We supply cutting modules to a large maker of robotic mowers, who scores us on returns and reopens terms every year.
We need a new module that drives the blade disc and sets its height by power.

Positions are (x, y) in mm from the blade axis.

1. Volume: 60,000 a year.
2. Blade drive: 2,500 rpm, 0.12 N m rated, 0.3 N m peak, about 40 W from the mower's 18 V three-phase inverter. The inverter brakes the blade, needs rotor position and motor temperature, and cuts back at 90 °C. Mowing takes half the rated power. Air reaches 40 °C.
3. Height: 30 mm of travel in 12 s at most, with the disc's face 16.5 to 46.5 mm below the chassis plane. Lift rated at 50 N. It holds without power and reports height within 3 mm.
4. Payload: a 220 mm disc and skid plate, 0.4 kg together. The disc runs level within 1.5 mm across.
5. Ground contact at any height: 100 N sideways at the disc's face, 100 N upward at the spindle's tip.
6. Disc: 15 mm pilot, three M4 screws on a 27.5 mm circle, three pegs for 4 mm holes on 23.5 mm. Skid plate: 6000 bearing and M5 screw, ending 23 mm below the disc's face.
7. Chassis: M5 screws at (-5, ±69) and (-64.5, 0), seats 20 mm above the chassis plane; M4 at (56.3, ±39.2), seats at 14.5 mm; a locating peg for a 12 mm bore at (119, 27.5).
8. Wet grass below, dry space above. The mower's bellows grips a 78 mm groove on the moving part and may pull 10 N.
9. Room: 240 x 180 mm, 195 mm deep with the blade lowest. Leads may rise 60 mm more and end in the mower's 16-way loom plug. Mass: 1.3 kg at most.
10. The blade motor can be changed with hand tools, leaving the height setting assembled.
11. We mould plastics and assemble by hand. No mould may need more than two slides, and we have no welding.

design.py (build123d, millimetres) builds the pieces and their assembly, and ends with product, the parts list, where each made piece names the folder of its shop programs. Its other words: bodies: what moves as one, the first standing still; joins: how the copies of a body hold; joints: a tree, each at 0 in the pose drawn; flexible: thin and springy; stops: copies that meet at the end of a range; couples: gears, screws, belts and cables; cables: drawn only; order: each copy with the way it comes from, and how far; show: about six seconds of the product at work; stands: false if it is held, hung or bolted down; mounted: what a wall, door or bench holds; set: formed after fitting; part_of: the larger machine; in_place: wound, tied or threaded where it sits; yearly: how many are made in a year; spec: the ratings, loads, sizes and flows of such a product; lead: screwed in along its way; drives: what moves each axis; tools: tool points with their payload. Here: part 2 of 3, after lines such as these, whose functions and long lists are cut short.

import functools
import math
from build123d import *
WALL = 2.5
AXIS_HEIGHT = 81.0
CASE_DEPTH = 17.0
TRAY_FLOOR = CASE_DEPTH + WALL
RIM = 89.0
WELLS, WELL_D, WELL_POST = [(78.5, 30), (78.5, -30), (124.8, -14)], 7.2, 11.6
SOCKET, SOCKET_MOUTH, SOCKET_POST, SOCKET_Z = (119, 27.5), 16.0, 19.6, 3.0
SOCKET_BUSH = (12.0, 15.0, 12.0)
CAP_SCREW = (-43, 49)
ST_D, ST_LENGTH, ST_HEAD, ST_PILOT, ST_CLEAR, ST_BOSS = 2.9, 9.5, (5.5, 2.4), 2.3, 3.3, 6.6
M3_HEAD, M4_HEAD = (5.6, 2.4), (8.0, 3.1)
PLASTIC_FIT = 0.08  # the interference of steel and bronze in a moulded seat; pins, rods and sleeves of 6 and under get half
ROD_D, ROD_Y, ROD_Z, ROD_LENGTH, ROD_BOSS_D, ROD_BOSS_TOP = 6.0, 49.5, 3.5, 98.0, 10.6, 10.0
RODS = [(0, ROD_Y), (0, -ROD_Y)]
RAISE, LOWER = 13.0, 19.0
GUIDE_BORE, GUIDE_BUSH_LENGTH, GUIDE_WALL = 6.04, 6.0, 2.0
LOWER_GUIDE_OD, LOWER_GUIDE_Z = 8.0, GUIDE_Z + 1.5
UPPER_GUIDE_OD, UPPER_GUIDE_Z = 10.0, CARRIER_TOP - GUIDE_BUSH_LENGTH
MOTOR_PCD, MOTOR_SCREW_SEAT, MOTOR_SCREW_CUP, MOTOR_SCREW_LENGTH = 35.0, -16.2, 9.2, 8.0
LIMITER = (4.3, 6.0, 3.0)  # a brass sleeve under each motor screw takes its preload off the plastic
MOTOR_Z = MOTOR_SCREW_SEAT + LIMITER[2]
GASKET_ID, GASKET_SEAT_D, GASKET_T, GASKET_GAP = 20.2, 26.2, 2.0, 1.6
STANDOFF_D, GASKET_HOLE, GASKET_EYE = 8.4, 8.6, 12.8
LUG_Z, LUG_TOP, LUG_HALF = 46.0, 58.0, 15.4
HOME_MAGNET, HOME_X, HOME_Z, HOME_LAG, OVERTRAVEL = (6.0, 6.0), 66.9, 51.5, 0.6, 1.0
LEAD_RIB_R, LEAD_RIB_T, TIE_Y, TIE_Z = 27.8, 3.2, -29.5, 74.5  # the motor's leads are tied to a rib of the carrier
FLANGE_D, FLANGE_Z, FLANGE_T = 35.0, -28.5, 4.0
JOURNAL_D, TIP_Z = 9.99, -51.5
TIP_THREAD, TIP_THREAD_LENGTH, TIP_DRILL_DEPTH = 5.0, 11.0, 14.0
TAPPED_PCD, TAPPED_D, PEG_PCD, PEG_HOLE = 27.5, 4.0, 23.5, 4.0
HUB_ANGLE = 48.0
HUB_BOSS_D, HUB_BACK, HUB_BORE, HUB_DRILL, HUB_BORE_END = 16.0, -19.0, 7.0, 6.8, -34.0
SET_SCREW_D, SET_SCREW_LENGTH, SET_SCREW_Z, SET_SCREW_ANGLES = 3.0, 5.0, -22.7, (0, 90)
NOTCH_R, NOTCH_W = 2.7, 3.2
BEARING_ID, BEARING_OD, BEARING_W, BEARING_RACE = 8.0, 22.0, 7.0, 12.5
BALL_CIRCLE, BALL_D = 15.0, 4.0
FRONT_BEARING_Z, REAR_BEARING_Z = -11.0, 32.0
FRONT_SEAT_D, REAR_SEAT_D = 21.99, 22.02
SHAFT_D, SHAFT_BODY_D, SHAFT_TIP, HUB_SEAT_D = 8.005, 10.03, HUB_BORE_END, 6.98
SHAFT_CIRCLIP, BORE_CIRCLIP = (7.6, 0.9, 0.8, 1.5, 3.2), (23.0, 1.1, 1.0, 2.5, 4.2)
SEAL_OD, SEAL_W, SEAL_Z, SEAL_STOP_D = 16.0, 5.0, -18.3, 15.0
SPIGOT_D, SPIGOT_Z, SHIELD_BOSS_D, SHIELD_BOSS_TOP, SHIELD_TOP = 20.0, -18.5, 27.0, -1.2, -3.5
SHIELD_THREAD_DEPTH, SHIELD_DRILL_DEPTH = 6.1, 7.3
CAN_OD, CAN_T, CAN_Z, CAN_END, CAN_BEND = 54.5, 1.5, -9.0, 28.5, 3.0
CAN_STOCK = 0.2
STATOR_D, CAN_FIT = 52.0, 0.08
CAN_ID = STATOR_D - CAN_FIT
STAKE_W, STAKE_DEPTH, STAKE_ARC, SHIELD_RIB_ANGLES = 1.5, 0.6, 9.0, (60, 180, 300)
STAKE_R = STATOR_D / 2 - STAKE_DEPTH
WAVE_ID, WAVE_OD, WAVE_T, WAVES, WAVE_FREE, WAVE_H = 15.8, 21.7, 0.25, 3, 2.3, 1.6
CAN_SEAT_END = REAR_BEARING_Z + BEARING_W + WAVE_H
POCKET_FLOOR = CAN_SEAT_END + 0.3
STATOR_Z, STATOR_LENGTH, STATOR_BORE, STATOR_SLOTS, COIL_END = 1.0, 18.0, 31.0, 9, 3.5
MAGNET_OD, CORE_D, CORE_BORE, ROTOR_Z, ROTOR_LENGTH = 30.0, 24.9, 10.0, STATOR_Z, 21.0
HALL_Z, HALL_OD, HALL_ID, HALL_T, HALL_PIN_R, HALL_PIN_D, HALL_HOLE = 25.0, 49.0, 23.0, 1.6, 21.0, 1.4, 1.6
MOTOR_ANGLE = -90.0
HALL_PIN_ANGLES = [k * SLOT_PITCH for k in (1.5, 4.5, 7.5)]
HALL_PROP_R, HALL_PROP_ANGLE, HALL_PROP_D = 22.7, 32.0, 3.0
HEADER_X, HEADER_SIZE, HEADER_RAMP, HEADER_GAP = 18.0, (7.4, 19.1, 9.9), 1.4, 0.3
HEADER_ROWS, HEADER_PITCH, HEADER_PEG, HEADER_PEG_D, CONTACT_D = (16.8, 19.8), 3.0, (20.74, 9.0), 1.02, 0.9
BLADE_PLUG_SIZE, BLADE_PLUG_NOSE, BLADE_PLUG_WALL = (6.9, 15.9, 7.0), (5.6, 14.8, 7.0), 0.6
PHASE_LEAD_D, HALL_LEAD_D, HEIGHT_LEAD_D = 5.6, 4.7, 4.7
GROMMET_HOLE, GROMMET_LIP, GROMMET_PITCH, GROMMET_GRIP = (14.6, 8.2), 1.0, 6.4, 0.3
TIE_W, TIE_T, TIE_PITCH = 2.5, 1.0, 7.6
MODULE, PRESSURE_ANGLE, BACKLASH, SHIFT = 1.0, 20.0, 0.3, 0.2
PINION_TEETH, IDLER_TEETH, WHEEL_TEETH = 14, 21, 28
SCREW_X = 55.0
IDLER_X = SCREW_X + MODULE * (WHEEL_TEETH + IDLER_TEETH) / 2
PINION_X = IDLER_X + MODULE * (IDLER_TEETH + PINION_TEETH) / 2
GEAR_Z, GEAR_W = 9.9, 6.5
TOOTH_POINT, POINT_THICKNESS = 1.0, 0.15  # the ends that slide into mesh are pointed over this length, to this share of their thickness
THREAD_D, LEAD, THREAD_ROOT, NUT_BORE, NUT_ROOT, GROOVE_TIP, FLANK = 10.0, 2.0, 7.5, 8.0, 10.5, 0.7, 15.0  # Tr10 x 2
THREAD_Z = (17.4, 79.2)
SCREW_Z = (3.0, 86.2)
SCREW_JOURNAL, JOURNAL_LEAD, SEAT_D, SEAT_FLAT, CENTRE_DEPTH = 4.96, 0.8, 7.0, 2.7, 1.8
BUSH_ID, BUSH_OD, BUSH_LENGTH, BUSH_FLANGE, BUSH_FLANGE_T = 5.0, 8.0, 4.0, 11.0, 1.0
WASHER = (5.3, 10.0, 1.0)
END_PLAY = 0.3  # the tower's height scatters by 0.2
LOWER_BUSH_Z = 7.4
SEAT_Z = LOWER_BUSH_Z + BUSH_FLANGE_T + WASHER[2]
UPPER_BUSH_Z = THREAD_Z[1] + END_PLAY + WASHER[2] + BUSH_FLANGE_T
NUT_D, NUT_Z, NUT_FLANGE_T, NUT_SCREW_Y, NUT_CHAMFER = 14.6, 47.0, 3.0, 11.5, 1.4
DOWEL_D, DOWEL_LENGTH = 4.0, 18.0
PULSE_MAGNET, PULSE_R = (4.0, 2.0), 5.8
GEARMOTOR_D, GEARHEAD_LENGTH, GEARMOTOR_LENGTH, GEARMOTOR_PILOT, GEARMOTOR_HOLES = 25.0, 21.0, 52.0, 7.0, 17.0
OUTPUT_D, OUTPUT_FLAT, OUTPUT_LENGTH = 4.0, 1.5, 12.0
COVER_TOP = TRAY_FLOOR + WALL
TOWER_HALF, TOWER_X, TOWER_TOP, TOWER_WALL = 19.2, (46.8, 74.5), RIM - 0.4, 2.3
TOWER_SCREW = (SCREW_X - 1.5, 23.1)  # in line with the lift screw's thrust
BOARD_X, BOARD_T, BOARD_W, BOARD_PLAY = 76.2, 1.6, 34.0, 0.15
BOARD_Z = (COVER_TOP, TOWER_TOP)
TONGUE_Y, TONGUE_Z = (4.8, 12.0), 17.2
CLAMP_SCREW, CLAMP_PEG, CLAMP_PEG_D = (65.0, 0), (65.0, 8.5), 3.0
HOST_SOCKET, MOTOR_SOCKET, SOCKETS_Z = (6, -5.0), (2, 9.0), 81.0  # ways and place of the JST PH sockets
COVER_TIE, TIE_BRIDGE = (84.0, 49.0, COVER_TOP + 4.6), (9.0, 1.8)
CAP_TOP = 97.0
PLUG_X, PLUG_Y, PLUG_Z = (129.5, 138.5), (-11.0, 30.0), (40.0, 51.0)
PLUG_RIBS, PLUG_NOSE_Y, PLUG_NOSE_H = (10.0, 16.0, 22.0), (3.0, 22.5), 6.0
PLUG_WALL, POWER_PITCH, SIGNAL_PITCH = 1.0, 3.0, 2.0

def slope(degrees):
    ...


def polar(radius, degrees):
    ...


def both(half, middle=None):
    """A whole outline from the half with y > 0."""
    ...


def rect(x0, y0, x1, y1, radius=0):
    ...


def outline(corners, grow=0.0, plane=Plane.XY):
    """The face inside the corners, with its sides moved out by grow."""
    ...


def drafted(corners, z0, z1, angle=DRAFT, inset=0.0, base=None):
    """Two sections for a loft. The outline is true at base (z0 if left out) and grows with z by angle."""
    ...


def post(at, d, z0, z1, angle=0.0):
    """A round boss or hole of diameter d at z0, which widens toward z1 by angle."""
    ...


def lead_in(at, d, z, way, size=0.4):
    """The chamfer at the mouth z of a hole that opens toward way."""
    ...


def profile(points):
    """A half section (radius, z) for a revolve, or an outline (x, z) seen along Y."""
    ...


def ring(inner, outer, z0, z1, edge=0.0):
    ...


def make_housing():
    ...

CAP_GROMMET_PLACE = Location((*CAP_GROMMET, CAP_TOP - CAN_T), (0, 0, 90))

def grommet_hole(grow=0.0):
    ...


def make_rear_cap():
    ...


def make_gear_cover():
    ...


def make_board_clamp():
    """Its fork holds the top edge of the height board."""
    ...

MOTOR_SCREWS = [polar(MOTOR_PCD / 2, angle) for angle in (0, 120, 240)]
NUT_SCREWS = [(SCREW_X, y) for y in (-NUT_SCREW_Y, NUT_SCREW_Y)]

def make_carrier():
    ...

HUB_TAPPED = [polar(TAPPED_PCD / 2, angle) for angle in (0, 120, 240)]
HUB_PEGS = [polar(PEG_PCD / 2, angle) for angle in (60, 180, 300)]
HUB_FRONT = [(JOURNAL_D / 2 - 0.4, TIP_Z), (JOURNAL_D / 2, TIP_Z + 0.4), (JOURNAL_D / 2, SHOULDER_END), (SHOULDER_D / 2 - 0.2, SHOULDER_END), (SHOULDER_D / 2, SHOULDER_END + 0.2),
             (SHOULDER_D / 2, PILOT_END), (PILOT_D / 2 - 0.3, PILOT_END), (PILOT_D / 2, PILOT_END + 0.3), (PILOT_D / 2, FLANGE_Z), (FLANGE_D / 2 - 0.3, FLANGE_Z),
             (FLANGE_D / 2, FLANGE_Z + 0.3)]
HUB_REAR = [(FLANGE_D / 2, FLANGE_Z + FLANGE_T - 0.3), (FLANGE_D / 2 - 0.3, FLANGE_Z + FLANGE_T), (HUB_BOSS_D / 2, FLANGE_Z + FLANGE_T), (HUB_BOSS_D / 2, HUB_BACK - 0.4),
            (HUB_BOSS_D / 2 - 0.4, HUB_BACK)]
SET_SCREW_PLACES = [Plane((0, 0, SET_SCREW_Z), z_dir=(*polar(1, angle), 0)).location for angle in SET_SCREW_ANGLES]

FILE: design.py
def make_hub():
    with BuildPart() as hub:
        revolve(profile([(0, TIP_Z), *HUB_FRONT, *HUB_REAR, (0, HUB_BACK)]))
        add([post((0, 0), HUB_BORE, HUB_BACK, HUB_BORE_END + 0.5), post((0, 0), HUB_DRILL, HUB_BACK, HUB_BORE_END), lead_in((0, 0), HUB_BORE, HUB_BACK, 1)], mode=Mode.SUBTRACT)
        add([post((0, 0), TIP_THREAD, TIP_Z, TIP_Z + TIP_THREAD_LENGTH), post((0, 0), TIP_THREAD - 0.8, TIP_Z, TIP_Z + TIP_DRILL_DEPTH),
             lead_in((0, 0), TIP_THREAD, TIP_Z, -1, 0.6)], mode=Mode.SUBTRACT)
        add([post(at, TAPPED_D, FLANGE_Z, FLANGE_Z + FLANGE_T) for at in HUB_TAPPED] + [post(at, PEG_HOLE, FLANGE_Z, FLANGE_Z + FLANGE_T) for at in HUB_PEGS], mode=Mode.SUBTRACT)
        add([lead_in(at, TAPPED_D, FLANGE_Z, -1, 0.2) for at in HUB_TAPPED + HUB_PEGS], mode=Mode.SUBTRACT)
        add([place * post((0, 0), SET_SCREW_D, NOTCH_R, HUB_BOSS_D) for place in SET_SCREW_PLACES], mode=Mode.SUBTRACT)
    return hub.part


# ---------------------------------------------------------------- blade motor
SHAFT_END = REAR_BEARING_Z + BEARING_W
SHAFT_SHOULDER = FRONT_BEARING_Z + BEARING_W
SHAFT_OUTSIDE = [(HUB_SEAT_D / 2 - 0.5, SHAFT_TIP), (HUB_SEAT_D / 2, SHAFT_TIP + 1), (HUB_SEAT_D / 2, HUB_BACK - 0.2), (SHAFT_D / 2, HUB_BACK + 1), (SHAFT_D / 2, SHAFT_SHOULDER),
                 (SHAFT_BODY_D / 2 - 0.3, SHAFT_SHOULDER), (SHAFT_BODY_D / 2, SHAFT_SHOULDER + 0.8), (SHAFT_BODY_D / 2, REAR_BEARING_Z - 0.8), (SHAFT_BODY_D / 2 - 0.3, REAR_BEARING_Z),
                 (SHAFT_D / 2, REAR_BEARING_Z), (SHAFT_D / 2, SHAFT_END - 0.5), (SHAFT_D / 2 - 0.5, SHAFT_END)]


def make_motor_shaft():
    with BuildPart() as shaft:
        revolve(profile([(0, SHAFT_TIP), *SHAFT_OUTSIDE, (0, SHAFT_END)]))
        revolve(ring(SHAFT_CIRCLIP[0], SHAFT_BODY_D, FRONT_BEARING_Z - SHAFT_CIRCLIP[1], FRONT_BEARING_Z), mode=Mode.SUBTRACT)
        notch = profile(rect(NOTCH_R, SET_SCREW_Z - NOTCH_W / 2, HUB_SEAT_D, SET_SCREW_Z + NOTCH_W / 2))
        for angle in SET_SCREW_ANGLES:
            extrude(notch.rotate(Axis.Z, angle), HUB_SEAT_D, both=True, mode=Mode.SUBTRACT)
    return shaft.part


def core_section(bore):
    """Its chamfers end in flats, so that the punches have no feather edges."""
    a, b, top = bore / 2, CORE_D / 2, ROTOR_Z + ROTOR_LENGTH
    end = [(a, 0.3), (CORE_BORE / 2 + 0.15, 0.3), (CORE_BORE / 2 + 0.6, 0), (b - 0.7, 0), (b - 0.25, 0.3), (b, 0.3)]
    return [(r, ROTOR_Z + z) for r, z in end] + [(r, top - z) for r, z in reversed(end)]


def make_rotor_core():
    with BuildPart() as core:
        revolve(profile(core_section(CORE_BORE)))
    return core.part


def make_magnet_ring():
    with BuildPart() as magnet:
        revolve(ring(CORE_D + 0.1, MAGNET_OD, ROTOR_Z, ROTOR_Z + ROTOR_LENGTH, 0.3))
    return magnet.part


def shield_casting(stock):
    """The front shield without its holes, with stock on the faces that are turned."""
    rim, plate = STATOR_D / 2, MOTOR_Z + WALL
    lean = 0.15 if stock else 0
    with BuildPart() as shield:
        revolve(profile([
            (0, SPIGOT_Z - stock), (SPIGOT_D / 2 - 0.5 + stock, SPIGOT_Z - stock), (SPIGOT_D / 2 + stock, SPIGOT_Z + 0.5), (SPIGOT_D / 2 + stock + lean, MOTOR_Z - stock),
            (CAN_OD / 2 + stock, MOTOR_Z - stock), (CAN_OD / 2 + stock + lean, CAN_Z + stock), (rim + stock + lean, CAN_Z + stock), (rim + stock, SHIELD_TOP - 1),
            (rim - 0.4 + stock, SHIELD_TOP), (rim - 2, SHIELD_TOP), (rim - 2.4, plate, 0.8), (SHIELD_BOSS_D / 2 + 0.3, plate, 0.8),
            (SHIELD_BOSS_D / 2, SHIELD_BOSS_TOP), (0, SHIELD_BOSS_TOP)]))
        add([post(at, 9.4, plate - 0.5, SHIELD_TOP, -3) for at in MOTOR_SCREWS])
        for angle in SHIELD_RIB_ANGLES:
            loft([face.rotate(Axis.Z, angle) for face in drafted(rect(12, -1.3, rim - 1, 1.3), plate - 0.5, SHIELD_TOP - 2, -3)], ruled=True)
    return shield.part


SHIELD_BORE = [(FRONT_SEAT_D / 2 + 0.4, SHIELD_BOSS_TOP), (FRONT_SEAT_D / 2, SHIELD_BOSS_TOP - 0.4), (FRONT_SEAT_D / 2, FRONT_BEARING_Z), (SEAL_STOP_D / 2, FRONT_BEARING_Z)]
SEAL_BORE = [(SEAL_OD / 2 + 0.3, SPIGOT_Z), (SEAL_OD / 2, SPIGOT_Z + 0.6), (SEAL_OD / 2, SEAL_Z + SEAL_W), (SEAL_STOP_D / 2, SEAL_Z + SEAL_W)]


def make_front_shield():
    """Its tapped holes are blind, so that no water follows a screw into the motor."""
    with BuildPart() as shield:
        add(shield_casting(0))
        revolve(profile([(0, SHIELD_BOSS_TOP), *SHIELD_BORE, *SEAL_BORE[::-1], (0, SPIGOT_Z)]), mode=Mode.SUBTRACT)
        add(post((0, 0), BORE_CIRCLIP[0], SHAFT_SHOULDER, SHAFT_SHOULDER + BORE_CIRCLIP[1]), mode=Mode.SUBTRACT)
        revolve(ring(2 * STAKE_R, CAN_OD, CAN_Z, CAN_Z + STAKE_W), mode=Mode.SUBTRACT)
        for d, depth in ((4, SHIELD_THREAD_DEPTH), (3.3, SHIELD_DRILL_DEPTH)):
            add([post(at, d, MOTOR_Z, MOTOR_Z + depth) for at in MOTOR_SCREWS], mode=Mode.SUBTRACT)
    return shield.part


def can_line(offset, mouth=CAN_Z):
    """The drawn can's section from its mouth to the axis, offset from the inside."""
    wall, pocket = CAN_OD / 2 - CAN_T + offset, REAR_SEAT_D / 2 - CAN_STOCK + offset
    return [(wall, mouth), (wall, CAN_END + offset, CAN_BEND + offset), (pocket, CAN_END + offset, CAN_BEND + 0.5 - offset),
            (pocket, POCKET_FLOOR + offset, CAN_T + offset), (0, POCKET_FLOOR + offset)]


CAN_BORE = [(CAN_ID / 2 + 0.4, CAN_Z), (CAN_ID / 2, CAN_Z + 0.8), (CAN_ID / 2, STATOR_Z + STATOR_LENGTH)]
HEADER_FACE = HEADER_X + HEADER_SIZE[0] / 2
CAN_WINDOW = both([(HEADER_FACE + HEADER_RAMP + HEADER_GAP, 1.5, 2), (HEADER_FACE + HEADER_GAP, HEADER_SIZE[1] / 2 + HEADER_GAP, 0.8),
                   (HEADER_FACE - HEADER_SIZE[0] - HEADER_GAP, HEADER_SIZE[1] / 2 + HEADER_GAP, 0.8)])


def can_blank():
    """The can as drawn and bored, before it is staked."""
    with BuildPart() as can:
        revolve(profile(can_line(CAN_T) + can_line(0)[::-1]))
        revolve(profile([(0, CAN_Z), *CAN_BORE, (0, CAN_BORE[-1][1])]), mode=Mode.SUBTRACT)
        add(post((0, 0), REAR_SEAT_D, CAN_END, CAN_SEAT_END), mode=Mode.SUBTRACT)
        extrude(outline(CAN_WINDOW, plane=Plane.XY.offset(CAN_END)), 2 * CAN_T, both=True, mode=Mode.SUBTRACT)
    return can.part


def make_motor_can():
    dent = CAN_OD - 2 * STAKE_DEPTH
    with BuildPart() as can:
        add(can_blank())
        for angle in SHIELD_RIB_ANGLES:
            start = angle - MOTOR_ANGLE - STAKE_ARC / 2
            revolve(ring(dent, CAN_OD + 1, CAN_Z, CAN_Z + STAKE_W).rotate(Axis.Z, start), revolution_arc=STAKE_ARC, mode=Mode.SUBTRACT)
            revolve(ring(2 * STAKE_R, dent, CAN_Z, CAN_Z + STAKE_W).rotate(Axis.Z, start), revolution_arc=STAKE_ARC)
    return can.part


def make_stator_core():
    with BuildPart() as stator:
        with BuildSketch(Plane.XY.offset(STATOR_Z)):
            Circle(STATOR_D / 2)
            Circle(STATOR_D / 2 - 3, mode=Mode.SUBTRACT)
            Circle(STATOR_BORE / 2 + 1.2)
            with PolarLocations(STATOR_BORE / 2, STATOR_SLOTS, 180 / STATOR_SLOTS):
                Rectangle(5, 2, mode=Mode.SUBTRACT)
            with PolarLocations(STATOR_BORE / 2 + 4, STATOR_SLOTS):
                Rectangle(8, 4.4)
            Circle(STATOR_BORE / 2, mode=Mode.SUBTRACT)
        extrude(amount=STATOR_LENGTH)
    return stator.part


def make_stator_winding():
    """Nine coils in star on their insulator. The three phases end on pins, which are soldered into the Hall board; two props back its socket."""
    top = STATOR_Z + STATOR_LENGTH
    with BuildPart() as winding:
        with BuildPart(mode=Mode.PRIVATE) as coil:
            plane = Plane.YZ.offset(STATOR_BORE / 2 + 1.4)
            extrude(outline(rect(-5.4, STATOR_Z - COIL_END, 5.4, top + COIL_END, 4), plane=plane), 5)
            extrude(outline(rect(-2.2, STATOR_Z, 2.2, top), plane=plane), 5, mode=Mode.SUBTRACT)
        add([coil.part.rotate(Axis.Z, 360 * k / STATOR_SLOTS) for k in range(STATOR_SLOTS)])
        revolve(ring(2 * HALL_PIN_R - 3.6, CAN_ID - 3, top, top + 1.2))
        for angle in HALL_PIN_ANGLES:
            at = polar(HALL_PIN_R, angle)
            add([post(at, HALL_PIN_D + 2, top + 1, HALL_Z), post(at, HALL_PIN_D, HALL_Z, HALL_Z + HALL_T + 0.8)])
        add([post(polar(HALL_PROP_R, side * HALL_PROP_ANGLE), HALL_PROP_D, top + 1, HALL_Z) for side in (1, -1)])
    return winding.part


def make_hall_board():
    with BuildPart() as board:
        revolve(ring(HALL_ID, HALL_OD, 0, HALL_T))
        add([post(polar(HALL_PIN_R, -angle), HALL_HOLE, 0, HALL_T) for angle in HALL_PIN_ANGLES], mode=Mode.SUBTRACT)
        add([post((HEADER_PEG[0], side * HEADER_PEG[1]), HEADER_PEG_D, 0, HALL_T) for side in (1, -1)], mode=Mode.SUBTRACT)
    return board.part


CONTACTS = [(x, k * HEADER_PITCH) for x in HEADER_ROWS for k in range(-2, 3)]


def header_block(size, z):
    return outline(rect(HEADER_X - size[0] / 2, -size[1] / 2, HEADER_X + size[0] / 2, size[1] / 2), plane=Plane.XY.offset(z))


def make_blade_socket():
    """Its ten keyed cavities are drawn as one."""
    top, (width, length, depth) = HEADER_SIZE[2], BLADE_PLUG_NOSE
    with BuildPart() as socket:
        extrude(header_block(HEADER_SIZE, 0), top)
        extrude(header_block((width + 0.1, length + 0.1), top - depth - 0.2), depth + 0.2, mode=Mode.SUBTRACT)
        extrude(profile([(HEADER_FACE, top - 3.4), (HEADER_FACE + HEADER_RAMP, top - 3.4), (HEADER_FACE + HEADER_RAMP, top - 2.8), (HEADER_FACE, top)]), 0.7, both=True)
        add([post(at, CONTACT_D, 0, top) for at in CONTACTS], mode=Mode.SUBTRACT)
    return socket.part


def make_blade_plug():
    """The ways that take the cores to their crimp contacts are drawn as one."""
    seat, top, arm = HEADER_SIZE[2], HEADER_SIZE[2] + BLADE_PLUG_SIZE[2], HEADER_FACE + HEADER_RAMP + 0.1
    with BuildPart() as plug:
        extrude(header_block(BLADE_PLUG_SIZE, seat), BLADE_PLUG_SIZE[2])
        extrude(header_block(BLADE_PLUG_NOSE, seat - BLADE_PLUG_NOSE[2]), BLADE_PLUG_NOSE[2])
        latch = [(arm, seat - 4.9), (arm + 0.9, seat - 4.9), (arm + 0.9, top), (arm, top), (arm, top - 2), (HEADER_X, top - 2), (HEADER_X, top - 2.8), (arm, top - 2.8),
                 (arm, seat - 3.45), (arm - 0.7, seat - 3.45), (arm - 0.7, seat - 3.8)]
        extrude(profile(latch), 1.7, both=True)
        extrude(header_block([size - 2 * BLADE_PLUG_WALL for size in BLADE_PLUG_SIZE], seat + BLADE_PLUG_WALL), BLADE_PLUG_SIZE[2], mode=Mode.SUBTRACT)
        add([post(at, CONTACT_D, 0, top) for at in CONTACTS], mode=Mode.SUBTRACT)
    return plug.part


def make_bearing_inner():
    with BuildPart() as inner:
        revolve(ring(BEARING_ID, BEARING_RACE, 0, BEARING_W))
        add(Pos(0, 0, BEARING_W / 2) * Solid.make_torus(BALL_CIRCLE / 2, BALL_D / 2 + 0.02), mode=Mode.SUBTRACT)
    return inner.part


def make_bearing_outer():
    a, b = BEARING_RACE / 2 + 0.05, BEARING_OD / 2
    with BuildPart() as outer:
        revolve(profile([(a, 0.3), (b - 1.6, 0.3), (b - 1.6, 0), (b, 0, 0.3), (b, BEARING_W, 0.3), (b - 1.6, BEARING_W), (b - 1.6, BEARING_W - 0.3), (a, BEARING_W - 0.3)]))
        add(Pos(0, 0, BEARING_W / 2) * Solid.make_torus(BALL_CIRCLE / 2, BALL_D / 2))
    return outer.part


def make_wave_washer():
    """Spring steel, drawn at its free height into the bearing that it loads. The seat centres it."""
    pitch, swing = 360 / WAVES, (WAVE_FREE - WAVE_T) / 2
    section = ring(WAVE_ID, WAVE_OD, WAVE_H - WAVE_T - swing, WAVE_H - swing)
    with BuildPart() as washer:
        with BuildPart(mode=Mode.PRIVATE) as wave:
            loft([Location((0, 0, swing * math.sin(math.radians(phase))), phase / WAVES) * section for phase in range(0, 361, 15)])
        add([wave.part.rotate(Axis.Z, k * pitch) for k in range(WAVES)])
    return washer.part


def make_shaft_seal():
    shaft, bore = SHAFT_D / 2, SEAL_OD / 2
    with BuildPart() as seal:
        revolve(profile([(shaft + 0.8, 0), (bore - 0.3, 0), (bore + 0.02, 0.4), (bore + 0.02, SEAL_W - 0.4), (bore - 0.3, SEAL_W), (bore - 1.1, SEAL_W),
                         (bore - 1.1, 1.1), (shaft + 1.6, 1.1), (shaft + 1.3, SEAL_W - 0.5), (shaft + 0.5, SEAL_W - 0.5), (shaft - 0.15, SEAL_W - 1.3)]))
    return seal.part


def circlip(sizes, side):
    """As it sits in its groove; side is 1 on a shaft and -1 in a bore."""
    groove, _, thick, depth, lug = sizes
    r, eye = groove / 2, groove / 2 + side * lug / 2
    with BuildPart() as clip:
        revolve(ring(*sorted((groove, groove + 2 * side * depth)), 0, thick))
        for way in (1, -1):
            centre = polar(eye + side * 0.1, way * math.degrees((lug / 2 + 0.3) / eye))
            add(post(centre, lug - 0.4, 0, thick))
            add(post(centre, 0.4 * lug, 0, thick), mode=Mode.SUBTRACT)
        extrude(outline(rect(0, -0.6, r + lug, 0.6)), thick, mode=Mode.SUBTRACT)
    return clip.part


def make_shaft_circlip():
    return circlip(SHAFT_CIRCLIP, 1)


def make_bore_circlip():
    return circlip(BORE_CIRCLIP, -1)


GASKET = [(*polar(MOTOR_PCD / 2 + GASKET_EYE, angle), GASKET_EYE / 2) for angle in (0, 120, 240)]


def make_face_gasket():
    """It seals round the pilot and round each screw's stand-off."""
    with BuildPart() as gasket:
        extrude(outline(GASKET), GASKET_T)
        add([post((0, 0), GASKET_ID, 0, GASKET_T)] + [post(at, GASKET_HOLE, 0, GASKET_T) for at in MOTOR_SCREWS], mode=Mode.SUBTRACT)
    return gasket.part


def make_grommet():
    with BuildPart() as grommet:
        extrude(outline(grommet_hole()), CAN_T)
        extrude(outline(grommet_hole(GROMMET_LIP), plane=Plane.XY.offset(-1.2)), 1.2)
        loft(drafted(grommet_hole(GROMMET_LIP), CAN_T, CAN_T + 2, -20), ruled=True)
        add([post((-GROMMET_PITCH / 2, 0), PHASE_LEAD_D - GROMMET_GRIP, -2, 4), post((GROMMET_PITCH / 2, 0), HALL_LEAD_D - GROMMET_GRIP, -2, 4)], mode=Mode.SUBTRACT)
    return grommet.part


def make_cable_tie():
    """As it is drawn tight round two leads that run along z, with a rib between them."""
    length, height = TIE_PITCH + PHASE_LEAD_D, PHASE_LEAD_D
    with BuildPart() as tie:
        with BuildSketch():
            SlotOverall(length + 2 * TIE_T, height + 2 * TIE_T)
            SlotOverall(length, height, mode=Mode.SUBTRACT)
        extrude(amount=TIE_W / 2, both=True)
        extrude(outline(rect(-2.2, height / 2, 2.2, height / 2 + 3.6, 0.6)), TIE_W / 2 + 1, both=True)
    return tie.part


# ---------------------------------------------------------------- lift drive
def gear_face(teeth, shift, z, thickness=1.0):
    """An involute outline with a tooth on +X; its teeth keep that share of their thickness."""
    pitch, alpha = MODULE * teeth / 2, math.radians(PRESSURE_ANGLE)
    base, tip, root = pitch * math.cos(alpha), pitch + MODULE * (1 + shift), pitch - MODULE * (1.25 - shift)
    half = (MODULE * (math.pi / 2 + 2 * shift * math.tan(alpha)) - BACKLASH / 2) / (2 * pitch) + math.tan(alpha) - alpha
    start = max(base, root + 0.1)
    radii = [start + (tip - start) * (k / 5) ** 1.6 for k in range(6)]
    flank = [(r, thickness * math.degrees(half - math.tan(math.acos(base / r)) + math.acos(base / r))) for r in radii]
    foot, step, edges = flank[0][1] + math.degrees(0.12 / root), 360 / teeth, []
    for k in range(teeth):
        up, down = [polar(r, k * step - a) for r, a in flank], [polar(r, k * step + a) for r, a in reversed(flank)]
        edges += [Edge.make_line(polar(root, k * step - foot), up[0]), Edge.make_spline([Vector(p) for p in up]), Edge.make_line(up[-1], down[0]),
                  Edge.make_spline([Vector(p) for p in down]), Edge.make_line(down[-1], polar(root, k * step + foot)),
                  Edge.make_line(polar(root, k * step + foot), polar(root, (k + 1) * step - foot))]
    return Plane.XY.offset(z) * Face(Wire(edges))


def gear_blank(teeth, shift, pointed, square):
    """Its teeth run from a pointed end to a square one."""
    full = pointed + math.copysign(TOOTH_POINT, square - pointed)
    with BuildPart() as blank:
        loft([gear_face(teeth, shift, pointed, POINT_THICKNESS), gear_face(teeth, shift, full), gear_face(teeth, shift, square)], ruled=True)
    return blank.part


def flatted(d, flat, z0, z1):
    """A round with one flat toward +X."""
    return post((0, 0), d, z0, z1).split(Plane.YZ.offset(flat), Keep.BOTTOM)


def make_screw_gear():
    top, rim = GEAR_Z + GEAR_W, MODULE * WHEEL_TEETH / 2 - 3.3
    with BuildPart() as gear:
        add(gear_blank(WHEEL_TEETH, SHIFT, GEAR_Z, top))
        for z, way in ((GEAR_Z, 1), (top, -1)):
            revolve(profile([(SEAT_D / 2 + 2.4, z), (SEAT_D / 2 + 2.6, z + way * 2), (rim - 0.2, z + way * 2), (rim, z)]), mode=Mode.SUBTRACT)
        add(post((0, 0), SEAT_D + 4.7, top - 1, THREAD_Z[0], -1))
        add([flatted(SEAT_D - PLASTIC_FIT, SEAT_FLAT, GEAR_Z, THREAD_Z[0]), lead_in((0, 0), SEAT_D, THREAD_Z[0], 1, 0.5)], mode=Mode.SUBTRACT)
    return gear.part


def make_idler():
    top, rim = GEAR_Z + GEAR_W, MODULE * IDLER_TEETH / 2 - 3.4
    with BuildPart() as gear:
        add(gear_blank(IDLER_TEETH, -SHIFT, top, GEAR_Z))
        revolve(profile([(4.2, GEAR_Z), (4.4, GEAR_Z + 3.3), (rim - 0.2, GEAR_Z + 3.3), (rim, GEAR_Z)]), mode=Mode.SUBTRACT)
        add([post((0, 0), DOWEL_D + 0.2, GEAR_Z, top), lead_in((0, 0), DOWEL_D + 0.2, GEAR_Z, -1, 0.3)], mode=Mode.SUBTRACT)
        add(post((0, PULSE_R), PULSE_MAGNET[0] + 0.2, top, top - PULSE_MAGNET[1]), mode=Mode.SUBTRACT)
    return gear.part


def make_pinion():
    with BuildPart() as gear:
        add(gear_blank(PINION_TEETH, SHIFT, GEAR_Z, GEAR_Z + GEAR_W))
        add([flatted(OUTPUT_D - PLASTIC_FIT, OUTPUT_FLAT, GEAR_Z, GEAR_Z + GEAR_W), lead_in((0, 0), OUTPUT_D, GEAR_Z + GEAR_W, 1)], mode=Mode.SUBTRACT)
    return gear.part


def thread_groove(root, mouth):
    """One right-hand turn of a trapezoidal groove, which starts on +X with its middle at z = 0."""
    wide = GROOVE_TIP / 2 + abs(mouth - root) / 2 * slope(FLANK)
    section = profile([(root / 2, -GROOVE_TIP / 2), (mouth / 2, -wide), (mouth / 2, wide), (root / 2, GROOVE_TIP / 2)])
    return Solid.sweep(section, Wire([Edge.make_helix(LEAD, LEAD, root / 2)]), is_frenet=True)


SCREW_OUTSIDE = [(SCREW_JOURNAL / 2 - JOURNAL_LEAD, SCREW_Z[0]), (SCREW_JOURNAL / 2, SCREW_Z[0] + JOURNAL_LEAD), (SCREW_JOURNAL / 2, SEAT_Z), (SEAT_D / 2 - 0.3, SEAT_Z),
                 (SEAT_D / 2, SEAT_Z + 0.5), (SEAT_D / 2, THREAD_Z[0]), (THREAD_D / 2 - 0.6, THREAD_Z[0]), (THREAD_D / 2, THREAD_Z[0] + 0.6), (THREAD_D / 2, THREAD_Z[1] - 1.4),
                 (THREAD_ROOT / 2 - 0.15, THREAD_Z[1]), (SCREW_JOURNAL / 2, THREAD_Z[1]), (SCREW_JOURNAL / 2, SCREW_Z[1] - JOURNAL_LEAD),
                 (SCREW_JOURNAL / 2 - JOURNAL_LEAD / 2, SCREW_Z[1])]


@functools.cache
def make_lift_screw():
    groove = thread_groove(THREAD_ROOT, THREAD_D + 0.4)
    with BuildPart() as screw:
        revolve(profile([(0, SCREW_Z[0]), *SCREW_OUTSIDE, (CENTRE_DEPTH * slope(30), SCREW_Z[1]), (0, SCREW_Z[1] - CENTRE_DEPTH)]))
        extrude(outline(rect(SEAT_FLAT, -5, 6, 5), plane=Plane.XY.offset(SEAT_Z)), THREAD_Z[0] - SEAT_Z - 0.3, mode=Mode.SUBTRACT)
        for k in range(int(THREAD_Z[0] / LEAD) - 1, int(THREAD_Z[1] / LEAD) + 1):
            add(Pos(0, 0, k * LEAD) * groove, mode=Mode.SUBTRACT, clean=False)
    return screw.part


def nut_blank(bore):
    top = LUG_TOP + NUT_FLANGE_T
    with BuildPart() as nut:
        revolve(profile([(0, NUT_Z), (NUT_D / 2 - 0.6, NUT_Z), (NUT_D / 2 - 0.12, NUT_Z + 0.5), (NUT_D / 2, LUG_TOP), (0, LUG_TOP)]))
        loft(drafted(rect(-NUT_D / 2 - 0.4, -LUG_HALF, NUT_D / 2 + 0.4, LUG_HALF, 6), LUG_TOP, top, -2), ruled=True)
        add([post((0, y), ST_CLEAR, LUG_TOP, top, 1) for y in (-NUT_SCREW_Y, NUT_SCREW_Y)], mode=Mode.SUBTRACT)
        add(bore, mode=Mode.SUBTRACT)
    return nut.part


@functools.cache
def make_lift_nut():
    top, groove = LUG_TOP + NUT_FLANGE_T, thread_groove(NUT_ROOT, NUT_BORE - 0.4)
    with BuildPart() as nut:
        add(nut_blank(post((0, 0), NUT_BORE, NUT_Z, top)))
        add([lead_in((0, 0), NUT_BORE, z, side, NUT_CHAMFER) for z, side in ((NUT_Z, -1), (top, 1))], mode=Mode.SUBTRACT)
        for k in range(int(NUT_Z / LEAD) - 1, int(top / LEAD) + 1):
            add(Pos(0, 0, (k + 0.5) * LEAD) * groove, mode=Mode.SUBTRACT, clean=False)
    return nut.part


def make_gearmotor():
    """25GA gearmotor: two M3 holes at 17, a pilot of 7. Its face lies on z = 0."""
    with BuildPart() as motor:
        revolve(ring(0, GEARMOTOR_D, 0, GEARHEAD_LENGTH, 0.4))
        revolve(profile([(0, GEARHEAD_LENGTH), (GEARMOTOR_D / 2 - 0.3, GEARHEAD_LENGTH), (GEARMOTOR_D / 2 - 0.3, GEARMOTOR_LENGTH, 1), (3.2, GEARMOTOR_LENGTH),
                         (3.2, GEARMOTOR_LENGTH + 1.5), (0, GEARMOTOR_LENGTH + 1.5)]))
        add(post((0, 0), GEARMOTOR_PILOT, 0, -WALL))
        with Locations((0, -8.5, GEARMOTOR_LENGTH + 1.5), (0, 8.5, GEARMOTOR_LENGTH + 1.5)):
            Box(2, 0.5, 3)
        add([post((0, 0), OUTPUT_D + 0.06, -WALL, 6)] + [post((0, y), 3, 0, 5) for y in (-GEARMOTOR_HOLES / 2, GEARMOTOR_HOLES / 2)], mode=Mode.SUBTRACT)
    return motor.part


def make_gearmotor_shaft():
    with BuildPart() as shaft:
        revolve(ring(0, OUTPUT_D, -OUTPUT_LENGTH, 6, 0.3))
        extrude(outline(rect(OUTPUT_FLAT, -3, 3, 3), plane=Plane.XY.offset(-OUTPUT_LENGTH)), 8, mode=Mode.SUBTRACT)
    return shaft.part


def make_flanged_bush():
    with BuildPart() as bush:
        revolve(profile([(BUSH_ID / 2, -BUSH_LENGTH), (BUSH_OD / 2 - 0.3, -BUSH_LENGTH), (BUSH_OD / 2, 0.3 - BUSH_LENGTH), (BUSH_OD / 2, 0), (BUSH_FLANGE / 2, 0),
                         (BUSH_FLANGE / 2, BUSH_FLANGE_T), (BUSH_ID / 2 + 0.3, BUSH_FLANGE_T), (BUSH_ID / 2, BUSH_FLANGE_T - 0.3)]))
    return bush.part


def plain_ring(inner, outer, length, edge=0.0):
    with BuildPart() as part:
        revolve(ring(inner, outer, 0, length, edge))
    return part.part


def make_locating_bush():
    return plain_ring(*SOCKET_BUSH, 0.3)


def make_guide_rod():
    return plain_ring(0, ROD_D, ROD_LENGTH, 0.6)


def make_lower_guide_bush():
    return plain_ring(GUIDE_BORE, LOWER_GUIDE_OD, GUIDE_BUSH_LENGTH, 0.2)


def make_upper_guide_bush():
    return plain_ring(GUIDE_BORE, UPPER_GUIDE_OD, GUIDE_BUSH_LENGTH, 0.2)


def make_compression_limiter():
    return plain_ring(*LIMITER, 0.15)


def make_thrust_washer():
    return plain_ring(*WASHER)


def make_dowel():
    return plain_ring(0, DOWEL_D, DOWEL_LENGTH, 0.4)


def make_home_magnet():
    return plain_ring(0, *HOME_MAGNET, 0.2)


def make_pulse_magnet():
    return plain_ring(0, *PULSE_MAGNET, 0.2)


# ---------------------------------------------------------------- electrics and screws
# The height board lies in its own XY: x is the module's Y, y is the module's Z
HEIGHT_BOARD = [(-BOARD_W / 2, BOARD_Z[0]), (TONGUE_Y[0], BOARD_Z[0], 0.5), (TONGUE_Y[0], TONGUE_Z, 0.5), (TONGUE_Y[1], TONGUE_Z, 0.5), (TONGUE_Y[1], BOARD_Z[0], 0.5),
                (BOARD_W / 2, BOARD_Z[0]), (BOARD_W / 2, BOARD_Z[1], 1), (-BOARD_W / 2, BOARD_Z[1], 1)]


def make_height_board():
    with BuildPart() as board:
        extrude(outline(HEIGHT_BOARD), BOARD_T)
    return board.part


def ph_socket(ways):
    """A JST PH header with its keyed plug in it."""
    length = 2 * ways + 1.9
    with BuildPart() as socket:
        extrude(outline(rect(-length / 2, -2.25, length / 2, 2.25)), 6)
        extrude(outline(rect(0.6 - length / 2, -1.7, length / 2 - 0.6, 1.7), plane=Plane.XY.offset(6)), 2)
        extrude(outline(rect(-0.8, 1.7, 0.8, 2.25), plane=Plane.XY.offset(6)), 2)
    return socket.part


def make_host_socket():
    return ph_socket(HOST_SOCKET[0])


def make_motor_socket():
    return ph_socket(MOTOR_SOCKET[0])

def make_harness_plug():
    (x0, x1), (y0, y1), (z0, z1) = PLUG_X, PLUG_Y, PLUG_Z
    with BuildPart() as plug:
        extrude(outline([(x0, z0), (x1 - 3.2, z0), (x1, z0 + 2), (x1, z1), (x0, z1)], plane=Plane.XZ.offset(-y1)), y1 - y0)
        for y in (y0, y1):
            extrude(outline([(x0 + 5, z0), (x1 + 2.5, z0 + 1, 2), (x1 + 2.5, z1, 3), (x0 + 5, z1)], plane=Plane.XZ.offset(-y)), 0.8, both=True)
        extrude(outline(rect(x0 + 1, PLUG_NOSE_Y[0], x1 - 0.6, PLUG_NOSE_Y[1], 1), plane=Plane.XY.offset(z1)), PLUG_NOSE_H)
        for y in PLUG_RIBS:
            extrude(outline(rect(x1 - 3, y - 1, x1 + 1.5, y + 1, 0.5), plane=Plane.XY.offset(z0 + 6)), z1 - z0 - 0.5)
        extrude(outline(rect(x0 - 5, y0, x0 + 0.5, y0 + 9), plane=Plane.XY.offset(z0)), 7.5)
        extrude(outline(rect(x0 + PLUG_WALL, -2.5, x1 - 2.2, 22, 0.4), plane=Plane.XY.offset(z0)), z1 - z0 - 2 * PLUG_WALL, mode=Mode.SUBTRACT)
        extrude(outline(rect(x0 + 1.2, -1.5, x0 + 3.6, 2.5, 1), plane=Plane.XY.offset(z0)), z1 - z0, mode=Mode.SUBTRACT)
        # Cavities for four power and twelve signal contacts
        with BuildSketch(Plane.XY.offset(z1 - 2 * PLUG_WALL)):
            for y, pitch, count in ((PLUG_NOSE_Y[0] + 0.6 + POWER_PITCH, POWER_PITCH, 2), (PLUG_NOSE_Y[1] - 0.6 - 3 * SIGNAL_PITCH, SIGNAL_PITCH, 6)):
                with Locations(((x0 + x1) / 2, y)), GridLocations(pitch, pitch, 2, count):
                    Rectangle(pitch - 0.6, pitch - 0.6)
        extrude(amount=PLUG_NOSE_H + 2 * PLUG_WALL, mode=Mode.SUBTRACT)
    return plug.part


def pan_screw(d, length, head, point):
    (head_d, head_h), r = head, d / 2
    with BuildPart() as screw:
        revolve(profile([(0, -length), (point[0] / 2, -length), (r, point[1] - length), (r, 0), (head_d / 2, 0), (head_d / 2, head_h, 0.55 * head_h), (0, head_h)]))
        recess = profile([(-0.3 * head_d, head_h + 0.1), (-0.08 * head_d, 0.25 * head_h), (0.08 * head_d, 0.25 * head_h), (0.3 * head_d, head_h + 0.1)])
        for angle in (0, 90):
            extrude(recess.rotate(Axis.Z, angle), 0.06 * head_d, both=True, mode=Mode.SUBTRACT)
    return screw.part


def make_tapping_screw():
    return pan_screw(ST_D, ST_LENGTH, ST_HEAD, (0.6, 2.3))


def make_motor_screw():
    return pan_screw(4, MOTOR_SCREW_LENGTH, M4_HEAD, (3.1, 0.5))


def make_set_screw():
    r = SET_SCREW_D / 2
    with BuildPart() as screw:
        revolve(profile([(0, -SET_SCREW_LENGTH), (r - 0.35, -SET_SCREW_LENGTH), (r, 0.35 - SET_SCREW_LENGTH), (r, 0), (0, 0)]))
        with BuildSketch():
            RegularPolygon(r / 2, 6, major_radius=False)
        extrude(amount=-2, mode=Mode.SUBTRACT)
    return screw.part


def make_gearmotor_screw():
    return pan_screw(3, 6, M3_HEAD, (2.3, 0.4))


# ---------------------------------------------------------------- assembly
FRAME = Plane((0, 0, AXIS_HEIGHT), x_dir=(-1, 0, 0), z_dir=(0, 1, 0)).location


def at(x=0.0, y=0.0, z=0.0, turn=0.0, flip=False):
    """A place in the module's frame; flip turns the piece's z toward the front."""
    return FRAME * Location((x, y, z), (0, 0, turn)) * Location((0, 0, 0), (180 * flip, 0, 0))


def point(x, y, z):
    return [round(-x, 2), round(z, 2), round(y + AXIS_HEIGHT, 2)]


def way(x, y, z):
    return [-x, z, y]


BOARD_PLACE = FRAME * Plane.YZ.offset(BOARD_X).location
PINION_ANGLE = 180 / PINION_TEETH

if __name__ == "__main__":
    tapping, motor_screw, gearmotor_screw = make_tapping_screw(), make_motor_screw(), make_gearmotor_screw()
    bush, washer, inner, outer = make_flanged_bush(), make_thrust_washer(), make_bearing_inner(), make_bearing_outer()
    rod, limiter, set_screw, tie = make_guide_rod(), make_compression_limiter(), make_set_screw(), make_cable_tie()
    assembly = Compound(children=[
        at() * make_housing(),  # Housing-1
        at() * make_gear_cover(),  # Gear cover-1
        at() * make_rear_cap(),  # Rear cap-1
        at() * make_carrier(),  # Carrier-1
        *[at(x, y, ROD_Z) * rod for x, y in RODS],  # Guide rod
        at(*RODS[0], LOWER_GUIDE_Z) * make_lower_guide_bush(),  # Lower guide bush-1
        at(*RODS[0], UPPER_GUIDE_Z) * make_upper_guide_bush(),  # Upper guide bush-1
        at(turn=HUB_ANGLE) * make_hub(),  # Hub-1
        *[at(turn=HUB_ANGLE) * place * Pos(0, 0, NOTCH_R + SET_SCREW_LENGTH) * set_screw for place in SET_SCREW_PLACES],  # Set screw
        at(turn=HUB_ANGLE) * make_motor_shaft(),  # Motor shaft-1
        at() * make_rotor_core(),  # Rotor core-1
        at() * make_magnet_ring(),  # Magnet ring-1
        at() * make_front_shield(),  # Front shield-1
        at(turn=MOTOR_ANGLE) * make_motor_can(),  # Motor can-1
        at(turn=MOTOR_ANGLE) * make_stator_core(),  # Stator core-1
        at(turn=MOTOR_ANGLE) * make_stator_winding(),  # Stator winding-1
        at(z=HALL_Z + HALL_T, turn=MOTOR_ANGLE, flip=True) * make_hall_board(),  # Hall board-1
        at(z=HALL_Z + HALL_T, turn=MOTOR_ANGLE) * make_blade_socket(),  # Blade socket-1
        at(z=HALL_Z + HALL_T, turn=MOTOR_ANGLE) * make_blade_plug(),  # Blade plug-1
        *[at(z=z) * inner for z in (FRONT_BEARING_Z, REAR_BEARING_Z)],  # Bearing inner ring
        *[at(z=z) * outer for z in (FRONT_BEARING_Z, REAR_BEARING_Z)],  # Bearing outer ring
        at(z=REAR_BEARING_Z + BEARING_W) * make_wave_washer(),  # Wave washer-1
        at(z=FRONT_BEARING_Z - SHAFT_CIRCLIP[2]) * make_shaft_circlip(),  # Shaft circlip-1
        at(z=SHAFT_SHOULDER) * make_bore_circlip(),  # Bore circlip-1
        at(z=SEAL_Z) * make_shaft_seal(),  # Shaft seal-1
        at(z=MOTOR_Z - (GASKET_GAP + GASKET_T) / 2) * make_face_gasket(),  # Face gasket-1
        FRAME * CAP_GROMMET_PLACE * make_grommet(),  # Grommet-1
        at(0, TIE_Y, TIE_Z) * tie,  # Cable tie-1
        at(*COVER_TIE) * Plane.YZ.location * tie,  # Cable tie-2
        *[at(x, y, MOTOR_SCREW_SEAT) * limiter for x, y in MOTOR_SCREWS],  # Compression limiter
        *[at(x, y, MOTOR_SCREW_SEAT, 20, True) * motor_screw for x, y in MOTOR_SCREWS],  # Motor screw
        at(SCREW_X) * make_lift_screw(),  # Lift screw-1
        at(SCREW_X) * make_lift_nut(),  # Lift nut-1
        at(SCREW_X) * make_screw_gear(),  # Screw gear-1
        at(IDLER_X) * make_idler(),  # Idler-1
        at(PINION_X, turn=PINION_ANGLE) * make_pinion(),  # Pinion-1
        at(PINION_X, 0, COVER_TOP) * make_gearmotor(),  # Gearmotor-1
        at(PINION_X, 0, COVER_TOP, PINION_ANGLE) * make_gearmotor_shaft(),  # Gearmotor shaft-1
        *[at(PINION_X, y, TRAY_FLOOR, flip=True) * gearmotor_screw for y in (-GEARMOTOR_HOLES / 2, GEARMOTOR_HOLES / 2)],  # Gearmotor screw
        at(SCREW_X, 0, LOWER_BUSH_Z) * bush,  # Flanged bush-1
        at(SCREW_X, 0, UPPER_BUSH_Z, flip=True) * bush,  # Flanged bush-2
        *[at(SCREW_X, 0, z) * washer for z in (SEAT_Z - WASHER[2], THREAD_Z[1] + END_PLAY)],  # Thrust washer
        at(IDLER_X, 0, WALL) * make_dowel(),  # Idler pin-1
        at(*SOCKET, SOCKET_Z) * make_locating_bush(),  # Locating bush-1
        at(HOME_X, 0, HOME_Z - HOME_MAGNET[1] / 2) * make_home_magnet(),  # Home magnet-1
        at(IDLER_X, PULSE_R, GEAR_Z + GEAR_W - PULSE_MAGNET[1]) * make_pulse_magnet(),  # Pulse magnet-1
        BOARD_PLACE * make_height_board(),  # Height board-1
        BOARD_PLACE * Location((HOST_SOCKET[1], SOCKETS_Z, BOARD_T)) * make_host_socket(),  # Host socket-1
        BOARD_PLACE * Location((MOTOR_SOCKET[1], SOCKETS_Z, BOARD_T)) * make_motor_socket(),  # Motor socket-1
        at() * make_board_clamp(),  # Board clamp-1
        at() * make_harness_plug(),  # Harness plug-1
        *[at(x, y, CASE_DEPTH, flip=True) * tapping for x, y in WELLS],  # Tapping screw
        *[at(x, y, LUG_TOP + NUT_FLANGE_T) * tapping for x, y in NUT_SCREWS],  # Tapping screw
        *[at(CAP_SCREW[0], side * CAP_SCREW[1], RIM + WALL) * tapping for side in (1, -1)],  # Tapping screw
        at(*CLAMP_SCREW, TOWER_TOP + WALL) * tapping,  # Tapping screw-8
        *[at(TOWER_SCREW[0], side * TOWER_SCREW[1], COVER_TOP) * tapping for side in (1, -1)],  # Tapping screw
    ])

ALONG, FRONTWARD = way(0, 0, 1), way(0, 0, -1)
CRIMP_Z = HALL_Z + HALL_T + HEADER_SIZE[2] + BLADE_PLUG_WALL
PINION_TURN = 360 / LEAD * WHEEL_TEETH / PINION_TEETH  # degrees for 1 mm of lift


def made(name, material, finish):
    return {name: {"folder": name.lower().replace(" ", "_"), "material": material, "finish": finish}}


def copies(name, *numbers):
    return [f"{name}-{k}" for k in numbers]


def put(names, side, travel):
    return {"put": [names] if isinstance(names, str) else names, "from": side, "travel": travel}


def lead(d, *stops, finish="black rubber"):
    """A cable through (body, place, heading) in the module's frame."""
    return {"d": d, "finish": finish, "through": [[body, point(*place), way(*heading)] for body, place, heading in stops]}


def motor_lead(d, side, arch, to_plug):
    """From the motor's plug to the carrier's tie, in a free arch to the cap's grommet, then down the channel to the cover's tie."""
    x, plug_top = side * TIE_PITCH / 2, CRIMP_Z - BLADE_PLUG_WALL + BLADE_PLUG_SIZE[2]
    u, v, _ = (CAP_GROMMET_PLACE * Pos(side * GROMMET_PITCH / 2, 0)).position
    on_carrier = [*[((x, -HEADER_X, z), (0, 0, 1)) for z in (CRIMP_Z, plug_top)], ((x, (TIE_Y - HEADER_X) / 2, (plug_top + TIE_Z) / 2), (0, -0.8, 1)),
                  ((x, TIE_Y, TIE_Z), (0, 0, 1)), ((x + 2.5, TIE_Y + 1, 90), (0.35, 0.15, 1))]
    channel = [((u, v, CAP_TOP), (0, 0, -1)), ((40, v, 83), (0.45, 0, -1)), ((53, v, 45), (0.32, 0, -1)),
               *[((COVER_TIE[0] + ahead, COVER_TIE[1] + x, COVER_TIE[2]), (1, 0, 0)) for ahead in (-8, 2)]]
    return lead(d, *[("carrier", *stop) for stop in on_carrier], *[("frame", *stop) for stop in (*arch, *channel, *to_plug)])


HOST_PLUG = (BOARD_X + BOARD_T + 8, HOST_SOCKET[1], SOCKETS_Z)
MOTOR_PLUG = (BOARD_X + BOARD_T + 8, MOTOR_SOCKET[1], SOCKETS_Z)
HOUSING_PLASTIC = "#2a2a2d plastic"
MOTOR = "frameless brushless motor 52 x 18, 18 V 35 W 2500 rpm"
GEARMOTOR = "25GA-370 DC gear motor 18 V 3 W, 34:1, 200 rpm"

product = {
    "name": "Robotic mower cutting module with powered height setting",
    "yearly": 60000,
    "part_of": "robotic lawn mower",
    "stands": False,
    "mounted": ["Housing-1"],
    "pieces": {
        **made("Housing", "PP-GF30", HOUSING_PLASTIC),
        **made("Gear cover", "PP-GF30", HOUSING_PLASTIC),
        **made("Rear cap", "PP-GF30", HOUSING_PLASTIC),
        **made("Board clamp", "PP-GF30", HOUSING_PLASTIC),
        **made("Carrier", "PA6-GF30", "#1d1d21 plastic"),
        "Hub": {"folder": "hub", "material": "aluminium 6061-T6", "finish": "aluminium"},
        **made("Motor shaft", "stainless steel 420", "stainless steel"),
        **made("Rotor core", "sintered steel", "steel"),
        **made("Front shield", "aluminium A380", "aluminium"),
        "Motor can": {"folder": "motor_can", "material": "steel DC01", "finish": "zinc steel", "set": True},
        **made("Face gasket", "rubber NBR", "black rubber"),
        **made("Hall board", "FR4", "green plastic"),
        **made("Height board", "FR4", "green plastic"),
        **made("Lift screw", "stainless steel 303", "stainless steel"),
        **made("Lift nut", "acetal (POM)", "white plastic"),
        **made("Screw gear", "acetal (POM)", "white plastic"),
        **made("Idler", "PA6", "#d9d2b0 plastic"),
        **made("Pinion", "acetal (POM)", "white plastic"),
        # Stator and rotor magnet are bought as a set; the winding is drawn in one piece with its insulator and pins
        "Stator core": {"bought": MOTOR, "material": "electrical steel M400-50A", "finish": "steel", "grams": 108},
        "Stator winding": {"bought": MOTOR, "material": "copper", "finish": "copper", "grams": 52},
        "Magnet ring": {"bought": MOTOR, "material": "neodymium", "finish": "dark grey paint", "grams": 27},
        "Bearing inner ring": {"bought": "BEARING 608-2RS"},
        "Bearing outer ring": {"bought": "BEARING 608-2RS"},
        "Wave washer": {"bought": "wave spring washer 15.8 x 21.7 x 0.25, three waves, for a 608 bearing", "material": "spring steel", "finish": "blackened steel", "flexible": True, "grams": 0.3},
        "Shaft circlip": {"bought": "circlip DIN 471 8 x 0.8", "material": "spring steel", "finish": "blackened steel", "flexible": True, "grams": 0.2},
        "Bore circlip": {"bought": "circlip DIN 472 22 x 1", "material": "spring steel", "finish": "blackened steel", "flexible": True, "grams": 1.1},
        "Shaft seal": {"bought": "radial shaft seal 8 x 16 x 5 NBR with dust lip", "material": "rubber NBR", "finish": "black rubber", "grams": 1},
        "Grommet": {"bought": "slit twin cable grommet 14.6 x 8.2", "material": "rubber EPDM", "finish": "black rubber", "grams": 0.6},
        "Cable tie": {"bought": "cable tie 2.5 x 100", "material": "PA6", "finish": "black plastic", "flexible": True, "grams": 0.2},
        "Blade socket": {"bought": "Molex Micro-Fit 3.0 header 43045-1012, 10-way, keyed, 8.5 A", "material": "PA6", "finish": "black plastic", "grams": 1.6},
        "Blade plug": {"bought": "Molex Micro-Fit 3.0 receptacle 43025-1000, 10-way, latching, 8.5 A", "material": "PA6", "finish": "black plastic", "grams": 1.5},
        "Guide rod": {"bought": "hardened and ground stainless shaft 6 h6 x 98", "material": "stainless steel 420", "finish": "stainless steel", "grams": 21.4},
        "Lower guide bush": {"bought": "oiled sintered bronze bush 6 x 8 x 6", "material": "sintered bronze", "finish": "bronze", "grams": 0.9},
        "Upper guide bush": {"bought": "oiled sintered bronze bush 6 x 10 x 6", "material": "sintered bronze", "finish": "bronze", "grams": 2},
        "Compression limiter": {"bought": "knurled brass compression limiter M4, 4.3 x 6 x 3", "material": "brass C360", "finish": "brass", "grams": 0.35},
        "Set screw": {"bought": "ISO4026 M3x5", "finish": "stainless steel"},
        "Motor screw": {"bought": "ISO7045 M4x8", "finish": "zinc steel"},
        "Gearmotor": {"bought": GEARMOTOR, "material": "steel", "finish": "zinc steel", "grams": 88,
                      "threads": [{"male": False, "d": 3, "pitch": 0.5, "from": [0, y, 0], "to": [0, y, 5]} for y in (-GEARMOTOR_HOLES / 2, GEARMOTOR_HOLES / 2)]},
        "Gearmotor shaft": {"bought": GEARMOTOR, "material": "steel", "finish": "steel", "grams": 2},
        "Gearmotor screw": {"bought": "ISO7045 M3x6"},
        "Flanged bush": {"bought": "sintered bronze flanged bush 5 x 8 x 5", "material": "sintered bronze", "finish": "bronze", "grams": 1.4},
        "Thrust washer": {"bought": "ISO7089 M5"},
        "Idler pin": {"bought": "ISO2338 4x18"},
        "Locating bush": {"bought": "sintered bronze bush 12 x 15 x 12", "material": "sintered bronze", "finish": "#3a3622", "grams": 5},
        "Home magnet": {"bought": "MAGNET 6x6"},
        "Pulse magnet": {"bought": "MAGNET 4x2"},
        # Each socket is drawn in one piece with its plug; only the header is soldered
        "Host socket": {"bought": "JST PH 6-way header and keyed plug, 2 A", "material": "PA6", "finish": "white plastic", "grams": 0.6},
        "Motor socket": {"bought": "JST PH 2-way header and keyed plug, 2 A", "material": "PA6", "finish": "white plastic", "grams": 0.3},
        "Harness plug": {"bought": "16-way keyed loom plug with wire cover, 4 x 8 A and 12 x 2 A", "material": "PA6", "finish": "#2a2a2d plastic", "grams": 8},
        "Tapping screw": {"bought": "TAPPING 2.9x9.5", "finish": "blackened steel"},
    },
    "bodies": {
        "frame": ["Housing-1"],
        "carrier": ["Carrier-1", "Front shield-1", "Motor can-1", "Stator core-1", "Stator winding-1", "Hall board-1", "Wave washer-1", "Bore circlip-1", "Shaft seal-1", "Face gasket-1",
                    "Blade socket-1", "Blade plug-1", "Cable tie-1", "Lower guide bush-1", "Upper guide bush-1", "Lift nut-1", "Home magnet-1", *copies("Bearing outer ring", 1, 2),
                    *copies("Compression limiter", 1, 2, 3), *copies("Motor screw", 1, 2, 3), *copies("Tapping screw", 4, 5)],
        "spindle": ["Motor shaft-1", "Hub-1", "Rotor core-1", "Magnet ring-1", "Shaft circlip-1", *copies("Set screw", 1, 2), *copies("Bearing inner ring", 1, 2)],
        "lift screw": ["Lift screw-1", "Screw gear-1"],
        "idler": ["Idler-1", "Pulse magnet-1"],
        "pinion": ["Gearmotor shaft-1", "Pinion-1"],
    },
    # The cover's clips and the cap's hooks hold them until their screws are in; the screws carry the loads.
    "joins": [
        ["Gear cover-1", "Housing-1", "snap"], ["Rear cap-1", "Housing-1", "snap"],
        ["Flanged bush-1", "Housing-1", "press"], ["Flanged bush-2", "Gear cover-1", "press"], ["Idler pin-1", "Housing-1", "press"], ["Locating bush-1", "Housing-1", "press"],
        ["Host socket-1", "Height board-1", "solder"], ["Motor socket-1", "Height board-1", "solder"],
        ["Blade socket-1", "Hall board-1", "solder"], ["Blade plug-1", "Blade socket-1", "snap"],
        ["Grommet-1", "Rear cap-1", "snap"], ["Cable tie-1", "Carrier-1", "tie"], ["Cable tie-2", "Gear cover-1", "tie"],
        *[[rod, "Housing-1", "press"] for rod in copies("Guide rod", 1, 2)],
        *[[seated, "Carrier-1", "press"] for seated in ("Lower guide bush-1", "Upper guide bush-1", *copies("Compression limiter", 1, 2, 3))],
        ["Motor can-1", "Front shield-1", "press"], ["Motor can-1", "Front shield-1", "stake"],
        ["Stator core-1", "Motor can-1", "press"], ["Hall board-1", "Stator winding-1", "solder"],
        ["Shaft seal-1", "Front shield-1", "press"], ["Bearing outer ring-1", "Front shield-1", "press"], ["Home magnet-1", "Carrier-1", "glue"],
        ["Rotor core-1", "Motor shaft-1", "press"], ["Magnet ring-1", "Rotor core-1", "glue"],
        ["Bearing inner ring-1", "Motor shaft-1", "press"], ["Bearing inner ring-2", "Motor shaft-1", "press"],
        ["Screw gear-1", "Lift screw-1", "press"], ["Pinion-1", "Gearmotor shaft-1", "press"], ["Pulse magnet-1", "Idler-1", "glue"],
    ],
    "joints": [
        {"name": "lift", "type": "slide", "on": "frame", "moves": "carrier", "at": point(0, 0, LUG_Z), "axis": FRONTWARD, "range": [-RAISE, LOWER]},
        {"name": "spindle", "type": "hinge", "on": "carrier", "moves": "spindle", "at": point(0, 0, FRONT_BEARING_Z), "axis": ALONG},
        {"name": "lift screw", "type": "hinge", "on": "frame", "moves": "lift screw", "at": point(SCREW_X, 0, GEAR_Z), "axis": ALONG},
        {"name": "idler", "type": "hinge", "on": "frame", "moves": "idler", "at": point(IDLER_X, 0, GEAR_Z), "axis": ALONG},
        {"name": "pinion", "type": "hinge", "on": "frame", "moves": "pinion", "at": point(PINION_X, 0, GEAR_Z), "axis": ALONG,
         "range": [-RAISE * PINION_TURN, LOWER * PINION_TURN]},
    ],
    "stops": [{"joint": "lift", "at": -RAISE, "between": ["Lift nut-1", "Gear cover-1"]}, {"joint": "lift", "at": LOWER, "between": ["Carrier-1", "Housing-1"]}],
    "couples": [
        {"follows": "idler", "drive": "pinion", "ratio": -PINION_TEETH / IDLER_TEETH, "between": ["Idler-1", "Pinion-1"]},
        {"follows": "lift screw", "drive": "idler", "ratio": -IDLER_TEETH / WHEEL_TEETH, "between": ["Screw gear-1", "Idler-1"]},
        {"follows": "lift", "drive": "lift screw", "ratio": LEAD / 360, "between": ["Lift nut-1", "Lift screw-1"]},
    ],
    # In service the spindle points down. Carrier and disc weigh 10 N, the mower's bellows may add 10 N, and the guides' friction makes it 30 N.
    # Thread, thrust washers, bushes, idler pin, teeth and guide rods are greased with a plastic-safe PTFE grease (friction 0.08).
    # Then 60 N take 0.042 N m at the pinion, and the current limit holds the thrust at a stop to 300 N. The screw locks itself.
    "drives": [
        {"joint": "spindle", "by": ["Stator core-1", "Magnet ring-1"], "rated": 0.12, "peak": 0.3, "speed": 15000},
        {"joint": "pinion", "by": ["Gearmotor-1", "Gearmotor shaft-1"], "rated": 0.05, "peak": 0.15, "speed": 1200},
    ],
    "tools": [{"on": "Hub-1", "at": point(0, 0, FLANGE_Z), "payload_kg": 0.4}],
